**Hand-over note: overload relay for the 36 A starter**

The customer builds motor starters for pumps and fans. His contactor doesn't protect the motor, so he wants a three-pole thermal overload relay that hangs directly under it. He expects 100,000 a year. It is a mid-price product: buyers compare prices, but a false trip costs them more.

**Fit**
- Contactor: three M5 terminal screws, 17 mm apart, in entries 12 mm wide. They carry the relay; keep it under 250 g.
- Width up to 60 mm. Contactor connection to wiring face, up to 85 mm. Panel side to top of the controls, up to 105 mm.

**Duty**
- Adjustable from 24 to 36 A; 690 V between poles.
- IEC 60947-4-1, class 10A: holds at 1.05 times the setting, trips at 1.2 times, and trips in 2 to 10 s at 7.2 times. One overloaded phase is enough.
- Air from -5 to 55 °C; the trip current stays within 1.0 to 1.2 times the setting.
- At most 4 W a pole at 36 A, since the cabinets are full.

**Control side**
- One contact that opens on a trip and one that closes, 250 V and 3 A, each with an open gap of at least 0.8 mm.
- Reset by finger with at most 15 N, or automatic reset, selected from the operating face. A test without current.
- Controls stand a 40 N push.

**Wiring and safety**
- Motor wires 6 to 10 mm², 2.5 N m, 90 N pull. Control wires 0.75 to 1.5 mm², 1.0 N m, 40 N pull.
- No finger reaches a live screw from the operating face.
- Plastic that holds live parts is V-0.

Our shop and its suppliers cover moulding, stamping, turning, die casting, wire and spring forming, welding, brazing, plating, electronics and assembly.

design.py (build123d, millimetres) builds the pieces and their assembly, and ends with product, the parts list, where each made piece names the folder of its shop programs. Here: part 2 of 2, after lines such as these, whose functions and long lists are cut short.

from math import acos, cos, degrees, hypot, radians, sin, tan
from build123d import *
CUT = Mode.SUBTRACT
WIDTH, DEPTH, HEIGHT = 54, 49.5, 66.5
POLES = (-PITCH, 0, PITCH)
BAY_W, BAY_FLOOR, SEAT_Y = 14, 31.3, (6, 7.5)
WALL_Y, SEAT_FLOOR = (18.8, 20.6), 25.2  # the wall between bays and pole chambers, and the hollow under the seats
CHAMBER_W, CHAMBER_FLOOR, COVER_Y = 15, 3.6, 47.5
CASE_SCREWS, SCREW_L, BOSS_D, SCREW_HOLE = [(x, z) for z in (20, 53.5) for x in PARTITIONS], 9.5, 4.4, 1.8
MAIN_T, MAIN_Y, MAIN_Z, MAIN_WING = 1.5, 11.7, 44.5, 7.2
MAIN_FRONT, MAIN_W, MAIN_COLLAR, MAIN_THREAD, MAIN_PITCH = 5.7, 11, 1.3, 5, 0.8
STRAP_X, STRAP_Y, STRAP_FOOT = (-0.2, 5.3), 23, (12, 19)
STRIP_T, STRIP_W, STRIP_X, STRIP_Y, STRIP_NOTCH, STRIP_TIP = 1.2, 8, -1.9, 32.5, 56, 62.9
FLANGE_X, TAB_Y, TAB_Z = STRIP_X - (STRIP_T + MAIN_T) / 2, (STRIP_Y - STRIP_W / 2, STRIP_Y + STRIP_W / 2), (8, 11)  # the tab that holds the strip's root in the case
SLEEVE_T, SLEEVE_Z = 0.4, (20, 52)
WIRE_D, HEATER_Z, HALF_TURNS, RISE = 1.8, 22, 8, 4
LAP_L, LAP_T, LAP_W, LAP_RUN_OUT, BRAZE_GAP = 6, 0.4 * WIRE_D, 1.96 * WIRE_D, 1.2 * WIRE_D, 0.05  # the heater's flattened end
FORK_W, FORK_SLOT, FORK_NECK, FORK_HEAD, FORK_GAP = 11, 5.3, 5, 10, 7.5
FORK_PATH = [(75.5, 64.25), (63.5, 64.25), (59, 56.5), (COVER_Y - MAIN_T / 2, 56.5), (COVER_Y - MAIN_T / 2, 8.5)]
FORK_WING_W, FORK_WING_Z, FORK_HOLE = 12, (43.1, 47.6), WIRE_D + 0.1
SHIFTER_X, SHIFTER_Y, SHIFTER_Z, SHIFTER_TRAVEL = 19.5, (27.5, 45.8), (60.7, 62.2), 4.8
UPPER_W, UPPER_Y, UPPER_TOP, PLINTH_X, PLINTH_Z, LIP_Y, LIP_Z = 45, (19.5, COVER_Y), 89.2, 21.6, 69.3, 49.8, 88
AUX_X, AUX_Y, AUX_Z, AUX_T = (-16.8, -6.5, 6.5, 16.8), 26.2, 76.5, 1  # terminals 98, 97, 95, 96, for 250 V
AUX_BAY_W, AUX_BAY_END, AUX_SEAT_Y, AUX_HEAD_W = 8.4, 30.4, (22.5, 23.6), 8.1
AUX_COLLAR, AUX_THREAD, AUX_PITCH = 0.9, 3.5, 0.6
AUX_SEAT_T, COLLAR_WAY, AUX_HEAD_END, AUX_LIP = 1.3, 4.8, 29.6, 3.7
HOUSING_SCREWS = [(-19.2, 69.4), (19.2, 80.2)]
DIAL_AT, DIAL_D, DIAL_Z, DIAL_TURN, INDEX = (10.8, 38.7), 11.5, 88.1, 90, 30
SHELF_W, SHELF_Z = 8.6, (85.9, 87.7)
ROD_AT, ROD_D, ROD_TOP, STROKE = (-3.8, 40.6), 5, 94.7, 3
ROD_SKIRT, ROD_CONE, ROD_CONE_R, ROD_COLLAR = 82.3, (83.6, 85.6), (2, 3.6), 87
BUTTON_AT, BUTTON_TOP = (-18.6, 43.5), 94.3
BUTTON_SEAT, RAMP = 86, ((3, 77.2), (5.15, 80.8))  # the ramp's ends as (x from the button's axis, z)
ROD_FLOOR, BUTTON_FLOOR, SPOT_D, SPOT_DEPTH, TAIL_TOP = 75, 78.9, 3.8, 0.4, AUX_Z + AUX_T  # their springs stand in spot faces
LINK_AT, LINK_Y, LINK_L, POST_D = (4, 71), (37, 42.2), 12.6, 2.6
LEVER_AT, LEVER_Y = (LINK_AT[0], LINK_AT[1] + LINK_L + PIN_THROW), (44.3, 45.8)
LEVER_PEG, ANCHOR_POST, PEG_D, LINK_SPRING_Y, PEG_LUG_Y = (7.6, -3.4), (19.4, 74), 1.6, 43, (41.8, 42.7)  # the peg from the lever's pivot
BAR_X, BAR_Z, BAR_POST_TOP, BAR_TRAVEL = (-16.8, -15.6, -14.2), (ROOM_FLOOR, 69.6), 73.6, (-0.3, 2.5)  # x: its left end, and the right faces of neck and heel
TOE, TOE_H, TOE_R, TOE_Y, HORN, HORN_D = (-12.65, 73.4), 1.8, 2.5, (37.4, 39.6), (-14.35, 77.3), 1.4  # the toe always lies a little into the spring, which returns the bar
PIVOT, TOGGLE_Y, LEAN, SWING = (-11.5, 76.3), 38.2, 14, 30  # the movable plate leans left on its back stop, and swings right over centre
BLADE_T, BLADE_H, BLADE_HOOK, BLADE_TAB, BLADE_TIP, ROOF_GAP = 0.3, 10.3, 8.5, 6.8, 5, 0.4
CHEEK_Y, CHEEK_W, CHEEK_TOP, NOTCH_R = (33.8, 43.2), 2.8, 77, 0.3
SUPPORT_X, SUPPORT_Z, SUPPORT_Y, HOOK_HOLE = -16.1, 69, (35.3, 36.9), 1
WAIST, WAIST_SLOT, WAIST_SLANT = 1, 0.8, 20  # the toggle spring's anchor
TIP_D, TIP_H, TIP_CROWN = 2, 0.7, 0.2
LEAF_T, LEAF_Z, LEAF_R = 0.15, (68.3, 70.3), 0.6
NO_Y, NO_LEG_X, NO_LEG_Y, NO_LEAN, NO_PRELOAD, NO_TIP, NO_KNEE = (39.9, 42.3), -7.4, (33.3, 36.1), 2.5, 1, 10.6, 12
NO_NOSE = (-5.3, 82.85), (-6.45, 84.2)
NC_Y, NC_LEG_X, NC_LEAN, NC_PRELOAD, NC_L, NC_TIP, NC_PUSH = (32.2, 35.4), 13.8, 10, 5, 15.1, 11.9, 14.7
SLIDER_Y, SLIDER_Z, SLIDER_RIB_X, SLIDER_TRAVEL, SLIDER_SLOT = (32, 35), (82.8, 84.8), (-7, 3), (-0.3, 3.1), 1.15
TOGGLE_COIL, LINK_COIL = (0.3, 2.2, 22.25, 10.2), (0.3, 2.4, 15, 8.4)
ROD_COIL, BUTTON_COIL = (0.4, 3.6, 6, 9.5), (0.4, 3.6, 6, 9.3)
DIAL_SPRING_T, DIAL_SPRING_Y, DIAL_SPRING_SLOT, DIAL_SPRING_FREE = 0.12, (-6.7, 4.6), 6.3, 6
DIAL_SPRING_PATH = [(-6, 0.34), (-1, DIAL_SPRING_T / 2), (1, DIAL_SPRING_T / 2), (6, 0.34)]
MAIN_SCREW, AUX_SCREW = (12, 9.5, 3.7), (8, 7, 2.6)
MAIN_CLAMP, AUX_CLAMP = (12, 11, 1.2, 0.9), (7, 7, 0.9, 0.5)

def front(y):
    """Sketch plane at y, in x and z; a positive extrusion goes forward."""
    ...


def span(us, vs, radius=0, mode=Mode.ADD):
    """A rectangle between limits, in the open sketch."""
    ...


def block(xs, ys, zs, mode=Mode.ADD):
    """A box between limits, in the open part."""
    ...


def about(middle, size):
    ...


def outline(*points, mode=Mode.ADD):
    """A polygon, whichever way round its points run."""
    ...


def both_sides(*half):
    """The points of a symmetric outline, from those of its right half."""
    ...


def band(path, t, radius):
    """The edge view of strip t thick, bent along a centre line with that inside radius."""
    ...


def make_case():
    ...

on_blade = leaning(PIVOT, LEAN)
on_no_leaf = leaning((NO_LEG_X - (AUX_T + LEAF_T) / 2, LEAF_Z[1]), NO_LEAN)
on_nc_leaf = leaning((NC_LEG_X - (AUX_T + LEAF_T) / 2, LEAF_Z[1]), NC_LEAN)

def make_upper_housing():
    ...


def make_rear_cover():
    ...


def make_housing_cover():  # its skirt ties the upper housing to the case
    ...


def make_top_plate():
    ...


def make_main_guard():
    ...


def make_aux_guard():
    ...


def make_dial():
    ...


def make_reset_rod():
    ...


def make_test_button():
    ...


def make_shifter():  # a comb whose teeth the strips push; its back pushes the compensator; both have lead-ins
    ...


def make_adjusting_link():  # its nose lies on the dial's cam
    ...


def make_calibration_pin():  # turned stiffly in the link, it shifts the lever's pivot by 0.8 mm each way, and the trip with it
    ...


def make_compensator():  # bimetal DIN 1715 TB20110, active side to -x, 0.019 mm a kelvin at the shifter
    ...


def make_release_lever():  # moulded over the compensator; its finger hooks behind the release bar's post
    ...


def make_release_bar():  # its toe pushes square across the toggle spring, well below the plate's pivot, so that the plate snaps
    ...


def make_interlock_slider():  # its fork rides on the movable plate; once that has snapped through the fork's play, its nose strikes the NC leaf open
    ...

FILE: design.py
def fork_head():
    """In a sketch: the fork's flat head, with its tip at y = 0."""
    with BuildSketch(mode=Mode.PRIVATE) as head:
        span(about(0, FORK_W), (-FORK_HEAD, 0))
        fillet(head.vertices().group_by(Axis.Y)[0], 2)
        fillet(head.vertices().group_by(Axis.Y)[-1], 0.8)
        SlotOverall(2 * FORK_GAP, FORK_SLOT, rotation=90, mode=CUT)
    return head.sketch


def make_fork():
    tip = FORK_PATH[0]
    with BuildPart() as fork:
        with BuildSketch(Plane.YZ):
            band([(tip[0] - FORK_HEAD + 1, tip[1]), *FORK_PATH[1:]], MAIN_T, MAIN_T)
        extrude(amount=FORK_NECK / 2, both=True)
        with BuildSketch(Plane.XY.offset(tip[1])):
            with Locations((0, tip[0])):
                add(fork_head())
        extrude(amount=MAIN_T / 2, both=True)
        block(about(0, FORK_WING_W), (COVER_Y - MAIN_T, COVER_Y), FORK_WING_Z)
        with BuildSketch(front(COVER_Y)):  # takes the heater's end
            with Locations((0, HEATER_Z)):
                Circle(FORK_HOLE / 2)
        extrude(amount=MAIN_T, mode=CUT)
    return fork.part


def tapped_collar(x, y, z, d, t, height):
    """In a part: a collar drawn down from the underside, z, of sheet t thick, and tapped."""
    with Locations((x, y, z)):
        Cylinder((d + t) / 2, height, align=(Align.CENTER, Align.CENTER, Align.MAX))
        Cylinder(d / 2, 4 * t, mode=CUT)


def barb(half, y):
    """A saw tooth in a terminal's edge, which lets it in from the rear and bites against its return."""
    return (half, y), (half - 0.4, y), (half, y + 2)


MAIN_HEAD = both_sides((MAIN_W / 2, MAIN_FRONT), (MAIN_W / 2, SEAT_Y[1]), (MAIN_WING, SEAT_Y[1]), *barb(MAIN_WING, 10.5), *barb(MAIN_WING, 15.5), (MAIN_WING, WALL_Y[1] - 0.3))
STRAP_PATH = [(MAIN_Y + 6, MAIN_Z + MAIN_T / 2), (STRAP_Y, MAIN_Z + MAIN_T / 2), (STRAP_Y, STRAP_FOOT[0])]
FOOT_PATH = [(STRAP_X[1], STRAP_Y), (FLANGE_X, STRAP_Y), (FLANGE_X, TAB_Y[1])]


def make_main_terminal():  # its strap, with a flange for the bimetal and a tab under that
    with BuildPart() as terminal:
        with BuildSketch(Plane.XY.offset(MAIN_Z)):
            outline(*MAIN_HEAD)
        extrude(amount=MAIN_T)
        with BuildSketch(Plane.YZ.offset(STRAP_X[0])):
            band(STRAP_PATH, MAIN_T, MAIN_T)
        extrude(amount=STRAP_X[1] - STRAP_X[0])
        with BuildSketch(Plane.XY.offset(STRAP_FOOT[0])):
            band(FOOT_PATH, MAIN_T, MAIN_T)
        extrude(amount=STRAP_FOOT[1] - STRAP_FOOT[0])
        block(about(FLANGE_X, MAIN_T), TAB_Y, (TAB_Z[0], STRAP_FOOT[0]))
        tapped_collar(0, MAIN_Y, MAIN_Z, MAIN_THREAD, MAIN_T, MAIN_COLLAR)
    return terminal.part


def make_bimetal():  # bimetal DIN 1715 TB1425, 0.021 mm a kelvin at the shifter; with the notch to the rear its active side faces -x
    with BuildPart() as strip:
        with BuildSketch(Plane.YZ) as blank:
            span(about(0, STRIP_W), (STRAP_FOOT[0], STRIP_TIP))
            span((0, STRIP_W), (STRIP_NOTCH, STRIP_TIP), mode=CUT)
            fillet(blank.vertices(), 0.6)
        extrude(amount=STRIP_T / 2, both=True)
    return strip.part


def make_sleeve():
    with BuildPart() as sleeve:
        with BuildSketch(Plane.XY.offset(SLEEVE_Z[0])):
            RectangleRounded(STRIP_T + 2 * SLEEVE_T, STRIP_W + 2 * SLEEVE_T, SLEEVE_T)
            Rectangle(STRIP_T - 0.04, STRIP_W - 0.04, mode=CUT)
        extrude(amount=SLEEVE_Z[1] - SLEEVE_Z[0])
    return sleeve.part


HEATER_X, HEATER_Y, HEATER_TAIL = (STRIP_T + WIRE_D) / 2 + SLEEVE_T, STRIP_W / 2 + SLEEVE_T, COVER_Y - 0.2 - STRIP_Y
# (x, z) of the heater's straight runs; the last laps the bare strip
HEATER_RUNS = [((-1) ** k * HEATER_X - (SLEEVE_T - BRAZE_GAP) * (k == HALF_TURNS), HEATER_Z + k * RISE) for k in range(HALF_TURNS + 1)]


def make_heater():  # CuNi1 resistance wire, 1.5 milliohm; its end is pressed flat, for a brazed lap on the strip
    lap_y, lap_x = LAP_L - STRIP_W / 2, STRIP_T / 2 + BRAZE_GAP
    with BuildPart() as heater:
        with BuildLine() as path:
            y = HEATER_TAIL
            for k, (a, b) in enumerate(zip(HEATER_RUNS, HEATER_RUNS[1:])):
                end = HEATER_Y * (-1) ** (k + 1)
                run = Line((a[0], y, a[1]), (a[0], end, a[1]))
                TangentArc(run @ 1, (b[0], end, b[1]), tangent=run % 1)
                y = end
            Line((b[0], y, b[1]), (b[0], lap_y + LAP_RUN_OUT, b[1]))
        with BuildSketch(front(HEATER_TAIL)):
            with Locations(HEATER_RUNS[0]):
                Circle(WIRE_D / 2)
        sweep(path=path.wire())
        with BuildSketch(front(lap_y + LAP_RUN_OUT)):
            with Locations(HEATER_RUNS[-1]):
                Circle(WIRE_D / 2)
        with BuildSketch(front(lap_y)) as lap:
            span((lap_x, lap_x + LAP_T), about(HEATER_RUNS[-1][1], LAP_W))
        loft()
        extrude(lap.sketch, LAP_L)
    return heater.part


def aux_head(x):
    """The outline of an auxiliary terminal's head; it ends short of the switch room, which leaves 6 mm of creepage to its neighbour."""
    half = AUX_HEAD_W / 2
    return [(x + u, v) for u, v in both_sides((half - 0.6, AUX_SEAT_Y[0] - 0.2), (half, AUX_SEAT_Y[0] + 0.4), *barb(half, 26.8), (half, AUX_HEAD_END))]


TAIL_Z, NC_BACK = AUX_Z + AUX_T / 2, -(LEAF_T + AUX_T) / 2 - 2 * TIP_H
NC_TOP = on_nc_leaf(NC_BACK, NC_TIP + 1.2)
# The auxiliary terminals' tails: xs of the flat part, and the centre line and ys of the bent part
SUPPORT_TAIL = (-20.85, -17.9), [(-19, TAIL_Z), (SUPPORT_X, TAIL_Z), (SUPPORT_X, SUPPORT_Z), (PIVOT[0] + CHEEK_W / 2, SUPPORT_Z)], SUPPORT_Y
NO_TAIL = (-5.7, -3), [(-5, TAIL_Z), (NO_LEG_X, TAIL_Z), (NO_LEG_X, LEAF_Z[0])], NO_LEG_Y
NC_FIXED_TAIL = (4, 7.5), [(7, TAIL_Z), (NC_TOP[0] + (NC_TOP[1] - TAIL_Z) * tan(radians(NC_LEAN)), TAIL_Z), NC_TOP], NC_Y
NC_LEAF_TAIL = (15.6, 19.6), [(17, TAIL_Z), (NC_LEG_X, TAIL_Z), (NC_LEG_X, LEAF_Z[0])], NC_Y
CHEEK_PATH = [(CHEEK_Y[0], CHEEK_TOP), (CHEEK_Y[0], SUPPORT_Z), (CHEEK_Y[1], SUPPORT_Z), (CHEEK_Y[1], CHEEK_TOP)]
NOTCH_DEPTH = CHEEK_TOP - PIVOT[1] + BLADE_T / 2 + NOTCH_R  # to the apex of the 60 degree V

def aux_terminal(x, tail):
    xs, path, ys = tail
    with BuildPart() as terminal:
        with BuildSketch(Plane.XY.offset(AUX_Z)):
            outline(*aux_head(x))
            span(xs, (AUX_HEAD_END, ys[1]))
        extrude(amount=AUX_T)
        with BuildSketch(front(ys[0])):
            band(path, AUX_T, AUX_T)
        extrude(amount=ys[0] - ys[1])
        tapped_collar(x, AUX_Y, AUX_Z, AUX_THREAD, AUX_T, AUX_COLLAR)
    return terminal.part


def waist_slots():
    """In a sketch: two staggered slots leave a waist across the bridge, on whose edges the spring's hook rocks without rubbing."""
    with BuildSketch(mode=Mode.PRIVATE) as slots:
        with PolarLocations((WAIST + WAIST_SLOT) / 2, 2, 90):
            with Locations(Rot(0, 0, 90 - WAIST_SLANT) * Pos(CHEEK_W / 2, 0)):
                SlotCenterToCenter(CHEEK_W, WAIST_SLOT)
    return slots.sketch


def make_toggle_support():  # terminal 98
    with BuildPart() as support:
        add(aux_terminal(AUX_X[0], SUPPORT_TAIL))
        with BuildSketch(Plane.YZ.offset(PIVOT[0])):
            band(CHEEK_PATH, AUX_T, AUX_T)
        extrude(amount=CHEEK_W / 2, both=True)
        with BuildSketch(front(CHEEK_Y[0] - 1)) as notch:
            with Locations((PIVOT[0], CHEEK_TOP)):
                outline(*both_sides((NOTCH_DEPTH * tan(radians(30)), 0)), (0, -NOTCH_DEPTH))
            fillet(notch.vertices().sort_by(Axis.Y)[0], NOTCH_R)
        extrude(amount=-13, mode=CUT)
        with BuildSketch(Plane.XY.offset(SUPPORT_Z)):
            with Locations((PIVOT[0], TOGGLE_Y)):
                add(waist_slots())
        extrude(amount=AUX_T / 2, both=True, mode=CUT)
    return support.part


def make_no_terminal():  # 97; its foot reaches back to the leaf
    with BuildPart() as terminal:
        add(aux_terminal(AUX_X[1], NO_TAIL))
        block(about(NO_LEG_X, AUX_T), (NO_LEG_Y[1], NO_Y[1]), LEAF_Z)
    return terminal.part


def make_nc_fixed_terminal():  # 95
    return aux_terminal(AUX_X[2], NC_FIXED_TAIL)


def make_nc_leaf_terminal():  # 96
    return aux_terminal(AUX_X[3], NC_LEAF_TAIL)


# The movable plate as (y, height over its pivot): it stands in the notches, with a tongue inside each cheek
BLADE_EDGE, WINDOW_Y, WINDOW_TOP = -0.14, about(TOGGLE_Y, 3.2), BLADE_HOOK - 0.8
BLADE = [(33.2, BLADE_EDGE), (34.45, BLADE_EDGE), (34.45, -1.4), (WINDOW_Y[0], -1.4), (WINDOW_Y[0], WINDOW_TOP), (WINDOW_Y[1], WINDOW_TOP), (WINDOW_Y[1], -1.4),
         (42.55, -1.4), (42.55, BLADE_EDGE), (43.8, BLADE_EDGE), (43.8, 1), (NO_Y[1], 2.6), (NO_Y[1], BLADE_TAB), (WINDOW_Y[1], BLADE_H),
         (35.3, BLADE_H), (35.3, BLADE_TAB), (33.2, BLADE_TAB)]
BLADE_HOLE = (TOGGLE_Y, BLADE_HOOK + HOOK_HOLE / 2)

NO_PATH = [(on_no_leaf(0, 0)[0], LEAF_Z[0]), on_no_leaf(0, 0), on_no_leaf(0, NO_KNEE), *NO_NOSE]
NC_PATH = [(on_nc_leaf(0, 0)[0], LEAF_Z[0]), on_nc_leaf(0, 0), on_nc_leaf(0, NC_L)]


def make_movable_plate():  # its pivot edges are fully round, so that they roll in the notches
    with BuildPart() as blade:
        with BuildSketch(Plane.YZ):
            outline(*BLADE)
            with Locations(BLADE_HOLE):
                Circle(HOOK_HOLE / 2, mode=CUT)
        extrude(amount=BLADE_T / 2, both=True)
        fillet(blade.edges().filter_by(Axis.Y).filter_by_position(Axis.Z, BLADE_EDGE - 0.1, 0), -BLADE_EDGE)
    return blade.part


def leaf(path, t, ys):
    with BuildPart() as strip:
        with BuildSketch(front(ys[0])):
            band(path, t, LEAF_R)
        extrude(amount=ys[0] - ys[1])
    return strip.part


def make_no_leaf():  # its round nose rests on the reset rod's skirt, which backs the contact; the rod's cone drives it aside
    return leaf(NO_PATH, LEAF_T, NO_Y)


def make_nc_leaf():  # it holds itself shut with 0.18 N, whatever the setting and the heat
    return leaf(NC_PATH, LEAF_T, NC_Y)


def make_dial_spring():  # a horseshoe; its wings press the dial against the top plate
    with BuildPart() as spring:
        add(leaf(DIAL_SPRING_PATH, DIAL_SPRING_T, DIAL_SPRING_Y))
        with BuildSketch():
            with Locations((0, DIAL_SPRING_SLOT / 2)):
                SlotCenterToCenter(DIAL_SPRING_SLOT, DIAL_SPRING_SLOT, rotation=90)
        extrude(amount=1, both=True, mode=CUT)
    return spring.part


def make_contact_tip():
    with BuildPart() as tip:
        with BuildSketch(Plane.XZ):
            with BuildLine():
                Polyline((0, TIP_H), (0, 0), (TIP_D / 2, 0), (TIP_D / 2, TIP_H - TIP_CROWN))
                TangentArc((0, TIP_H), (TIP_D / 2, TIP_H - TIP_CROWN), tangent=(1, 0))
            make_face()
        revolve(axis=Axis.Z)
    return tip.part


def clamp(d, sizes):
    """A wire clamp with an arch for a wire on each side of its V rib; its hole is smaller than the thread, so it rises with the screw."""
    width, depth, t, arch = sizes
    half, top = width / 2, arch + t
    with BuildPart() as washer:
        with BuildSketch(Plane.XZ):
            outline(*both_sides((0.2, 0), (0.3 + arch, arch), (half - t, arch), (half - 0.7 * t, 0), (half, 0), (half, top - t / 2), (half - t / 2, top),
                                (0.2 + arch, top), (0.1, t)))
        extrude(amount=depth / 2, both=True)
        Cylinder(0.6 * d, 2 * arch, mode=CUT)
        Cylinder(0.45 * d, 2 * top, mode=CUT)
    return washer.part


def coil(sizes, length):
    with BuildPart() as spring:
        with BuildSketch():
            Circle(sizes[1] / 2)
            Circle(sizes[1] / 2 - sizes[0], mode=CUT)
        extrude(amount=length)
    return spring.part


def between(a, b, y, beyond=0):
    """The place and length of a spring whose hooks bear so far beyond a and b, given as (x, z)."""
    way = Vector(b[0] - a[0], 0, b[1] - a[1])
    return Location(Plane(Vector(a[0], y, a[1]) - way.normalized() * beyond, z_dir=way)), round(way.length + 2 * beyond, 2)


TOGGLE_ENDS = (PIVOT[0], SUPPORT_Z - AUX_T / 2), on_blade(0, BLADE_HOOK)
LINK_ENDS = ANCHOR_POST, (LEVER_AT[0] + LEVER_PEG[0], LEVER_AT[1] + LEVER_PEG[1])
TOGGLE_PLACE, TOGGLE_LENGTH = between(*TOGGLE_ENDS, TOGGLE_Y)
LINK_PLACE, LINK_LENGTH = between(*LINK_ENDS, LINK_SPRING_Y, PEG_D / 2)
ROD_LENGTH, BUTTON_LENGTH = ROD_SKIRT - ROD_FLOOR, BUTTON_SEAT - BUTTON_FLOOR


def make_toggle_spring():  # its hooks stand crosswise, under the support's waist and in the movable plate's hole; it pulls 3.3 N
    return coil(TOGGLE_COIL, TOGGLE_LENGTH)


def make_link_spring():  # its 2.2 N keep the link on the cam, and the compensator on the shifter
    return coil(LINK_COIL, LINK_LENGTH)


def make_rod_spring():
    return coil(ROD_COIL, ROD_LENGTH)


def make_button_spring():
    return coil(BUTTON_COIL, BUTTON_LENGTH)


def pan_screw(d, length, head_d, head_h, point=0.12):
    with BuildPart() as screw:
        with BuildSketch(Plane.XZ):
            outline((0, head_h), (0.3 * head_d, head_h), (head_d / 2, 0.45 * head_h), (head_d / 2, 0), (d / 2, 0), (d / 2, point * d - length), (0.38 * d, -length), (0, -length))
        revolve(axis=Axis.Z)
        with Locations((0, 0, head_h)):
            Box(0.5 * head_d, 0.2 * d, 1.1 * head_h, mode=CUT)
            Box(0.2 * d, 0.5 * head_d, 1.1 * head_h, mode=CUT)
    return screw.part


def terminal_screw(d, sizes, t):
    """A pan head screw with a spring washer t thick, and under that a neck for a clamp as thick."""
    with BuildPart() as screw:
        add(pan_screw(d, *sizes))
        with BuildSketch(Plane.XZ):
            span((0, 0.85 * d), (-t, 0))
        revolve(axis=Axis.Z)
        with BuildSketch(Plane.XZ):
            span((0.41 * d, d), (-2 * t - 0.2, -t))
        revolve(axis=Axis.Z, mode=CUT)
    return screw.part


def at(xz, y=0):
    return [xz[0], y, xz[1]]


if __name__ == "__main__":
    fork, terminal, bimetal, sleeve, heater = make_fork(), make_main_terminal(), make_bimetal(), make_sleeve(), make_heater()
    tip, cover_screw = make_contact_tip(), pan_screw(2.2, SCREW_L, 4.2, 1.8, 0.8)
    main_screw, main_clamp = terminal_screw(MAIN_THREAD, MAIN_SCREW, MAIN_CLAMP[2]), clamp(MAIN_THREAD, MAIN_CLAMP)
    aux_screw, aux_clamp = terminal_screw(AUX_THREAD, AUX_SCREW, AUX_CLAMP[2]), clamp(AUX_THREAD, AUX_CLAMP)
    main_stack, aux_stack = (2 * t + arch for _, _, t, arch in (MAIN_CLAMP, AUX_CLAMP))
    strips = [Pos(x + STRIP_X, STRIP_Y, 0) for x in POLES]
    no_y, nc_y = sum(NO_Y) / 2, sum(NC_Y) / 2
    assembly = Compound(children=[
        Pos() * make_case(),  # Case-1
        Pos() * make_upper_housing(),  # Upper housing-1
        Pos() * make_rear_cover(),  # Rear cover-1
        Pos() * make_housing_cover(),  # Housing cover-1
        Pos() * make_top_plate(),  # Top plate-1
        Pos() * make_main_guard(),  # Main guard-1
        Pos() * make_aux_guard(),  # Auxiliary guard-1
        *[Pos(x, 0, 0) * fork for x in POLES],  # Fork
        *[Pos(x, 0, 0) * terminal for x in POLES],  # Main terminal
        *[place * bimetal for place in strips],  # Bimetal
        *[place * sleeve for place in strips],  # Sleeve
        *[place * heater for place in strips],  # Heater
        Pos() * make_shifter(),  # Shifter-1
        Pos(*at(LINK_AT)) * make_adjusting_link(),  # Adjusting link-1
        Pos(LINK_AT[0], 0, LINK_AT[1] + LINK_L) * make_calibration_pin(),  # Calibration pin-1
        Pos(*at(LEVER_AT)) * make_release_lever(),  # Release lever-1
        Pos(*at(LEVER_AT)) * make_compensator(),  # Compensator-1
        Pos() * make_release_bar(),  # Release bar-1
        LINK_PLACE * make_link_spring(),  # Link spring-1
        Pos() * make_toggle_support(),  # Toggle support-1
        Pos(*at(PIVOT)) * Rot(0, -LEAN, 0) * make_movable_plate(),  # Movable plate-1
        TOGGLE_PLACE * make_toggle_spring(),  # Toggle spring-1
        Pos() * make_interlock_slider(),  # Interlock slider-1
        Pos() * make_no_terminal(),  # NO terminal-1
        Pos() * make_no_leaf(),  # NO leaf-1
        Pos() * make_nc_fixed_terminal(),  # NC fixed terminal-1
        Pos() * make_nc_leaf_terminal(),  # NC leaf terminal-1
        Pos() * make_nc_leaf(),  # NC leaf-1
        Pos(*at(on_blade(BLADE_T / 2, BLADE_TIP), no_y)) * Rot(0, 90 - LEAN, 0) * tip,  # Contact tip-1
        Pos(*at(on_no_leaf(-LEAF_T / 2, NO_TIP), no_y)) * Rot(0, -90 - NO_LEAN, 0) * tip,  # Contact tip-2
        Pos(*at(on_nc_leaf(NC_BACK + AUX_T / 2, NC_TIP), nc_y)) * Rot(0, 90 - NC_LEAN, 0) * tip,  # Contact tip-3
        Pos(*at(on_nc_leaf(-LEAF_T / 2, NC_TIP), nc_y)) * Rot(0, -90 - NC_LEAN, 0) * tip,  # Contact tip-4
        Pos(*DIAL_AT, DIAL_Z) * make_dial(),  # Dial-1
        Pos(*DIAL_AT, SHELF_Z[1]) * make_dial_spring(),  # Dial spring-1
        Pos(*ROD_AT, 0) * make_reset_rod(),  # Reset rod-1
        Pos(*ROD_AT, ROD_FLOOR) * make_rod_spring(),  # Rod spring-1
        Pos(*BUTTON_AT, 0) * make_test_button(),  # Test button-1
        Pos(*BUTTON_AT, BUTTON_FLOOR) * make_button_spring(),  # Button spring-1
        *[Pos(x, MAIN_Y, MAIN_Z + MAIN_T) * main_clamp for x in POLES],  # Main clamp
        *[Pos(x, MAIN_Y, MAIN_Z + MAIN_T + main_stack) * main_screw for x in POLES],  # Main screw
        *[Pos(x, AUX_Y, TAIL_TOP) * aux_clamp for x in AUX_X],  # Auxiliary clamp
        *[Pos(x, AUX_Y, TAIL_TOP + aux_stack) * aux_screw for x in AUX_X],  # Auxiliary screw
        *[Pos(*at(p, UPPER_Y[1])) * Rot(-90, 0, 0) * cover_screw for p in HOUSING_SCREWS],  # Cover screw
        *[Pos(*at(p, DEPTH)) * Rot(-90, 0, 0) * cover_screw for p in CASE_SCREWS],  # Cover screw
    ])

    def made(material, finish, *names, **more):
        return {name: {"folder": name.lower().replace(" ", "_"), "material": material, "finish": finish, **more} for name in names}

    def captive(name, d, pitch, screw, clamp, grams):
        unit = {"bought": f"captive terminal screw M{d}x{screw[0]} with spring washer and wire clamp", "material": "steel", "finish": "zinc steel"}
        thread = {"male": True, "d": d, "pitch": pitch, "from": [0, 0, -2 * clamp[2] - 0.2], "to": [0, 0, -screw[0]]}
        return {f"{name} screw": {**unit, "grams": grams[0], "threads": [thread]}, f"{name} clamp": {**unit, "grams": grams[1]}}

    def put(way, travel, *copies):
        return {"put": list(copies), "from": way, "travel": travel}

    X, Y, Z, FRONT = [1, 0, 0], [0, 1, 0], [0, 0, 1], [0, -1, 0]
    LEFT, poles = [-1, 0, 0], (1, 2, 3)
    bend = degrees(SHIFTER_TRAVEL / (SHIFTER_Z[1] - HEATER_Z)) - 0.3
    product = {
        "name": "Thermal overload relay, three poles, 24 to 36 A",
        "yearly": 100000,
        "part_of": "motor starter",
        "pieces": {
            **made("PBT-GF30 V0", "#232221 plastic", "Case", "Upper housing", "Rear cover", "Housing cover"),
            **made("PC V0", "#e2dfdb plastic", "Top plate", "Main guard", "Auxiliary guard"),
            **made("PA6 V0", "#f2b04e plastic", "Dial"),
            **made("PA6 V0", "#2a7fd8 plastic", "Reset rod"),
            **made("PC V0", "#c03a3c plastic", "Test button"),
            **made("PPS-GF40", "#8a6a40 plastic", "Shifter"),
            **made("PBT-GF30 V0", "#d8d2c0 plastic", "Adjusting link", "Release lever", "Release bar", "Interlock slider"),
            **made("PA6 V0", "white plastic", "Calibration pin"),
            **made("copper", "silver", "Fork"),
            **made("brass C260", "silver", "Main terminal"),
            **made("brass C260", "brass", "Toggle support", "NO terminal", "NC fixed terminal", "NC leaf terminal"),
            **made("stainless steel 304", "stainless steel", "Bimetal", "Compensator"),
            **made("copper", "copper", "Heater"),
            **made("phosphor bronze", "bronze", "Movable plate", "NO leaf"),
            **made("stainless spring steel 301", "stainless steel", "Dial spring"),
            **made("phosphor bronze", "bronze", "NC leaf", flexible=True),
            **made("spring steel", "steel", "Toggle spring", flexible=True),
            **made("spring steel", "steel", "Link spring", "Rod spring", "Button spring"),
            "Contact tip": {"bought": "silver-nickel AgNi10 weld contact 2 x 0.7", "material": "silver", "finish": "silver", "grams": 0.02},
            "Sleeve": {"bought": "uncoated glass-fibre braid sleeve 6 x 32, 550 C", "material": "glass", "finish": "white fabric", "grams": 0.3, "flexible": True},
            **captive("Main", MAIN_THREAD, MAIN_PITCH, MAIN_SCREW, MAIN_CLAMP, (3.4, 1.2)),
            **captive("Auxiliary", AUX_THREAD, AUX_PITCH, AUX_SCREW, AUX_CLAMP, (1.2, 0.3)),
            "Cover screw": {"bought": "TAPPING 2.2x9.5", "finish": "zinc steel"},
        },
        "bodies": {"frame": ["Case-1"], "dial": ["Dial-1"], "link": ["Adjusting link-1", "Calibration pin-1"], "lever": ["Release lever-1", "Compensator-1"],
                   "shifter": ["Shifter-1"], "bar": ["Release bar-1"], "toggle": ["Movable plate-1", "Contact tip-1"],
                   "slider": ["Interlock slider-1"], "rod": ["Reset rod-1"], "button": ["Test button-1"]},
        "joins": [
            # The poles are hard soldered with silver, and each sleeve is stretched over its strip.
            *[[f"{a}-{n}", f"{b}-{n}", how] for n in poles for a, b, how in
              (("Bimetal", "Main terminal", "solder"), ("Heater", "Bimetal", "solder"), ("Heater", "Fork", "solder"), ("Sleeve", "Bimetal", "press"))],
            # Barbs steady the terminals; shoulders, collars and ribs take the pull and push of the wires.
            *[[f"Main terminal-{n}", "Case-1", "press"] for n in poles],
            *[[f"{name}-1", "Upper housing-1", "press"] for name in ("Toggle support", "NO terminal", "NC fixed terminal", "NC leaf terminal")],
            ["NO leaf-1", "NO terminal-1", "weld"], ["NC leaf-1", "NC leaf terminal-1", "weld"],
            *[[f"Contact tip-{n}", f"{name}-1", "weld"] for n, name in enumerate(("Movable plate", "NO leaf", "NC fixed terminal", "NC leaf"), 1)],
            ["Release lever-1", "Compensator-1", "overmould"], ["Calibration pin-1", "Adjusting link-1", "press"],
            ["Top plate-1", "Upper housing-1", "snap"], ["Top plate-1", "Housing cover-1", "snap"],
            ["Main guard-1", "Case-1", "snap"], ["Auxiliary guard-1", "Upper housing-1", "snap"],
        ],
        "joints": [
            {"name": "setting", "type": "hinge", "on": "frame", "moves": "dial", "at": [*DIAL_AT, DIAL_Z], "axis": Z, "range": [-DIAL_TURN, DIAL_TURN], "holds_by": ["Dial spring-1", "Dial-1"]},
            {"name": "link", "type": "hinge", "on": "frame", "moves": "link", "at": at(LINK_AT, LINK_Y[1] - 2), "axis": Y, "range": [-4, 4]},
            {"name": "release", "type": "hinge", "on": "link", "moves": "lever", "at": at(LEVER_AT, LEVER_Y[0]), "axis": FRONT, "range": [-3, 14.5]},
            # In frost the strips and the shifter go back, and the compensator bends back with them
            {"name": "shift", "type": "slide", "on": "frame", "moves": "shifter", "at": [0, STRIP_Y, SHIFTER_Z[0]], "axis": X, "range": [0, SHIFTER_TRAVEL]},
            {"name": "bar", "type": "slide", "on": "frame", "moves": "bar", "at": [TOE[0], sum(LEVER_Y) / 2, sum(BAR_Z) / 2], "axis": X, "range": list(BAR_TRAVEL)},
            {"name": "trip", "type": "hinge", "on": "frame", "moves": "toggle", "at": at(PIVOT, TOGGLE_Y), "axis": Y, "range": [0, SWING]},
            {"name": "interlock", "type": "slide", "on": "frame", "moves": "slider", "at": [0, sum(SLIDER_Y) / 2, sum(SLIDER_Z) / 2], "axis": X, "range": list(SLIDER_TRAVEL)},
            {"name": "reset", "type": "turn-slide", "on": "frame", "moves": "rod", "at": [*ROD_AT, UPPER_TOP], "axis": [0, 0, -1], "range": {"slide": [0, STROKE], "turn": [0, 90]},
             "after": {"reset.slide": STROKE}},
            {"name": "test", "type": "slide", "on": "frame", "moves": "button", "at": [*BUTTON_AT, UPPER_TOP], "axis": [0, 0, -1], "range": [0, STROKE]},
        ],

        "limbs": [
            *[{"name": f"heat {n}", "of": f"Bimetal-{n}", "box": [[-2, -5, HEATER_Z], [2, 5, STRIP_TIP + 1]], "at": [x + STRIP_X, STRIP_Y, HEATER_Z], "axis": Y, "range": [0, bend],
               "with": [f"Sleeve-{n}", f"Heater-{n}"], "holds_by": "load"} for n, x in zip(poles, POLES)],
            {"name": "no leaf", "of": "NO leaf-1", "box": [[-11, 38, LEAF_Z[1]], [-5, 43, 85]], "at": at(on_no_leaf(0, 0), no_y), "axis": FRONT, "range": [0, 10], "with": ["Contact tip-2"]},
            {"name": "nc leaf", "of": "NC leaf-1", "box": [[9, 32, LEAF_Z[1]], [14, 36, 86]], "at": at(on_nc_leaf(0, 0), nc_y), "axis": Y, "range": [0, 12.5], "with": ["Contact tip-4"]},
        ],
        "stops": [
            {"joint": "setting", "at": -DIAL_TURN, "between": ["Dial-1", "Top plate-1"]}, {"joint": "setting", "at": DIAL_TURN, "between": ["Dial-1", "Top plate-1"]},
            {"joint": "trip", "at": 0, "between": ["Movable plate-1", "Upper housing-1"]}, {"joint": "trip", "at": SWING, "between": ["Contact tip-1", "Contact tip-2"]},
            {"joint": "nc leaf", "at": 0, "between": ["Contact tip-4", "Contact tip-3"]},
            {"joint": "reset.slide", "at": 0, "between": ["Reset rod-1", "Top plate-1"]}, {"joint": "reset.slide", "at": STROKE, "between": ["Reset rod-1", "Upper housing-1"]},
            {"joint": "test", "at": 0, "between": ["Test button-1", "Top plate-1"]}, {"joint": "test", "at": STROKE, "between": ["Test button-1", "Upper housing-1"]},
        ],
        # The strips push the shifter, the shifter swings the lever, and the lever draws the bar, whose toe trips the toggle after
        # 1.1 mm (24 A) to 2.7 mm (36 A) of the shifter's travel as calibrated, the compensator's flexing included. With the rod down the
        # plate stops short of where it would stay, and snaps back as the strips cool.
        "followers": [
            {"joint": "link", "between": ["Adjusting link-1", "Dial-1"], "toward": 1},
            {"joint": "shift", "between": ["Shifter-1", "heat 1", "heat 2", "heat 3"], "toward": -1},
            {"joint": "release", "between": ["Compensator-1", "Shifter-1"], "toward": -1},
            {"joint": "bar", "between": ["Release bar-1", "Release lever-1", "Test button-1"], "toward": -1},
            {"joint": "interlock", "between": ["Interlock slider-1", "Movable plate-1"], "pushed": True},
            {"joint": "nc leaf", "between": ["nc leaf", "Interlock slider-1"], "toward": -1},
            {"joint": "no leaf", "between": ["no leaf", "Reset rod-1"], "toward": -1},
        ],
        "bends": [["Toggle spring-1", "Release bar-1"], ["NC leaf-1", "Interlock slider-1"]],
        "springs": [
            {"copy": "Toggle spring-1", "from": ["frame", at(TOGGLE_ENDS[0], TOGGLE_Y)], "to": ["toggle", at(TOGGLE_ENDS[1], TOGGLE_Y)]},
            {"copy": "Link spring-1", "from": ["frame", LINK_PLACE.position], "to": ["lever", (LINK_PLACE * Pos(0, 0, LINK_LENGTH)).position]},
            {"copy": "Rod spring-1", "from": ["frame", [*ROD_AT, ROD_FLOOR]], "to": ["rod", [*ROD_AT, ROD_SKIRT]]},
            {"copy": "Button spring-1", "from": ["frame", [*BUTTON_AT, BUTTON_FLOOR]], "to": ["button", [*BUTTON_AT, BUTTON_SEAT]]},
        ],

        "order": [
            *[{"group": f"pole {n}", "steps": [{"put": [f"Bimetal-{n}"]}, put(Z, 50, f"Sleeve-{n}"), put(Z, 50, f"Heater-{n}"),
                                               put(LEFT, 15, f"Main terminal-{n}"), put(Y, 10, f"Fork-{n}")]} for n in poles],
            {"group": "toggle", "steps": [{"put": ["Movable plate-1"]}, put(X, 5, "Contact tip-1"), put([0, 0, -1], 20, "Toggle support-1"), put(X, 15, "Toggle spring-1")]},
            {"group": "NO contact", "steps": [{"put": ["NO terminal-1"]}, put(LEFT, 10, "NO leaf-1"), put(LEFT, 5, "Contact tip-2")]},
            {"group": "NC fixed", "steps": [{"put": ["NC fixed terminal-1"]}, put(X, 5, "Contact tip-3")]},
            {"group": "NC moving", "steps": [{"put": ["NC leaf terminal-1"]}, put(LEFT, 10, "NC leaf-1"), put(LEFT, 5, "Contact tip-4")]},
            {"group": "lever", "steps": [{"put": ["Compensator-1"]}, put(Z, 10, "Release lever-1")]},
            # With the poles in, the strips' tips are bent into line against a gauge from above, before the shifter covers them.
            {"group": "lower tier", "steps": [{"put": ["Case-1"]}, *[put(Y, 50, f"@pole {n}") for n in poles], {"put": ["Shifter-1"], "path": [[0, 4, 0], [0, 0, 20]]}]},
            # The upper tier is closed completely before the tiers are joined.
            {"put": ["Upper housing-1"]}, put(Y, 25, "Interlock slider-1"), *[put(Y, 30, f"@{g}") for g in ("NC fixed", "NC moving", "NO contact", "toggle")],
            {"put": ["Release bar-1"], "path": [[BAR_TRAVEL[0], 0, 0], [0, 15, 0]]},
            put(Z, 10, "Dial spring-1"), put(Z, 15, "Dial-1"), put(Y, 20, "Adjusting link-1"), put(Y, 15, "Calibration pin-1"),
            put(Y, 20, "@lever"), put(Y, 15, "Link spring-1"), put(Y, 15, "Housing cover-1"), put(Y, 15, "Cover screw-1", "Cover screw-2"),
            put(Z, 20, "Rod spring-1", "Button spring-1"), put(Z, 25, "Reset rod-1", "Test button-1"), put(Z, 15, "Top plate-1"),
            {"put": ["@lower tier"], "path": [[0, -7.8, 0], [0, 0, -40]]},
            {"put": ["Rear cover-1"], "path": [[0, 5, 0], [0, 0, -10], [0, 30, 0]]}, put(Y, 15, *[f"Cover screw-{n}" for n in range(3, 7)]),
            *[put(Z, 35, f"Main screw-{n}", f"Main clamp-{n}") for n in poles],
            *[put(Z, 25, f"Auxiliary screw-{n}", f"Auxiliary clamp-{n}") for n in range(1, 5)],
            put(FRONT, 20, "Auxiliary guard-1"), put(FRONT, 25, "Main guard-1"),
        ],
        "spec": {"size": [WIDTH, FORK_PATH[0][0], ROD_TOP], "grams": 187, "volts": 690, "watts": 15, "hot": {f"Heater-{n}": 165 for n in poles},
                 "work": [{"drive": "reset.slide", "by": "finger", "out": "no leaf", "travel": 6.9}],
                 "loads": [{"joint": "reset.slide", "newtons": 40}, {"joint": "test", "newtons": 40},
                           {"on": "Main terminal-2", "newtons": 90, "way": FRONT}, {"on": "NC leaf terminal-1", "newtons": 40, "way": FRONT}]},
        "show": [
            {"move": {"setting": -80}, "seconds": 1}, {"move": {"setting": 0}, "seconds": 0.6},
            {"move": {f"heat {n}": 3.4 for n in poles}, "seconds": 1.6}, {"move": {"trip": SWING}, "seconds": 0.2},
            {"move": {f"heat {n}": 0 for n in poles}, "seconds": 1},
            {"move": {"reset.slide": STROKE, "trip": 0}, "seconds": 0.6}, {"move": {"reset.slide": 0}, "seconds": 0.4},
        ],
    }
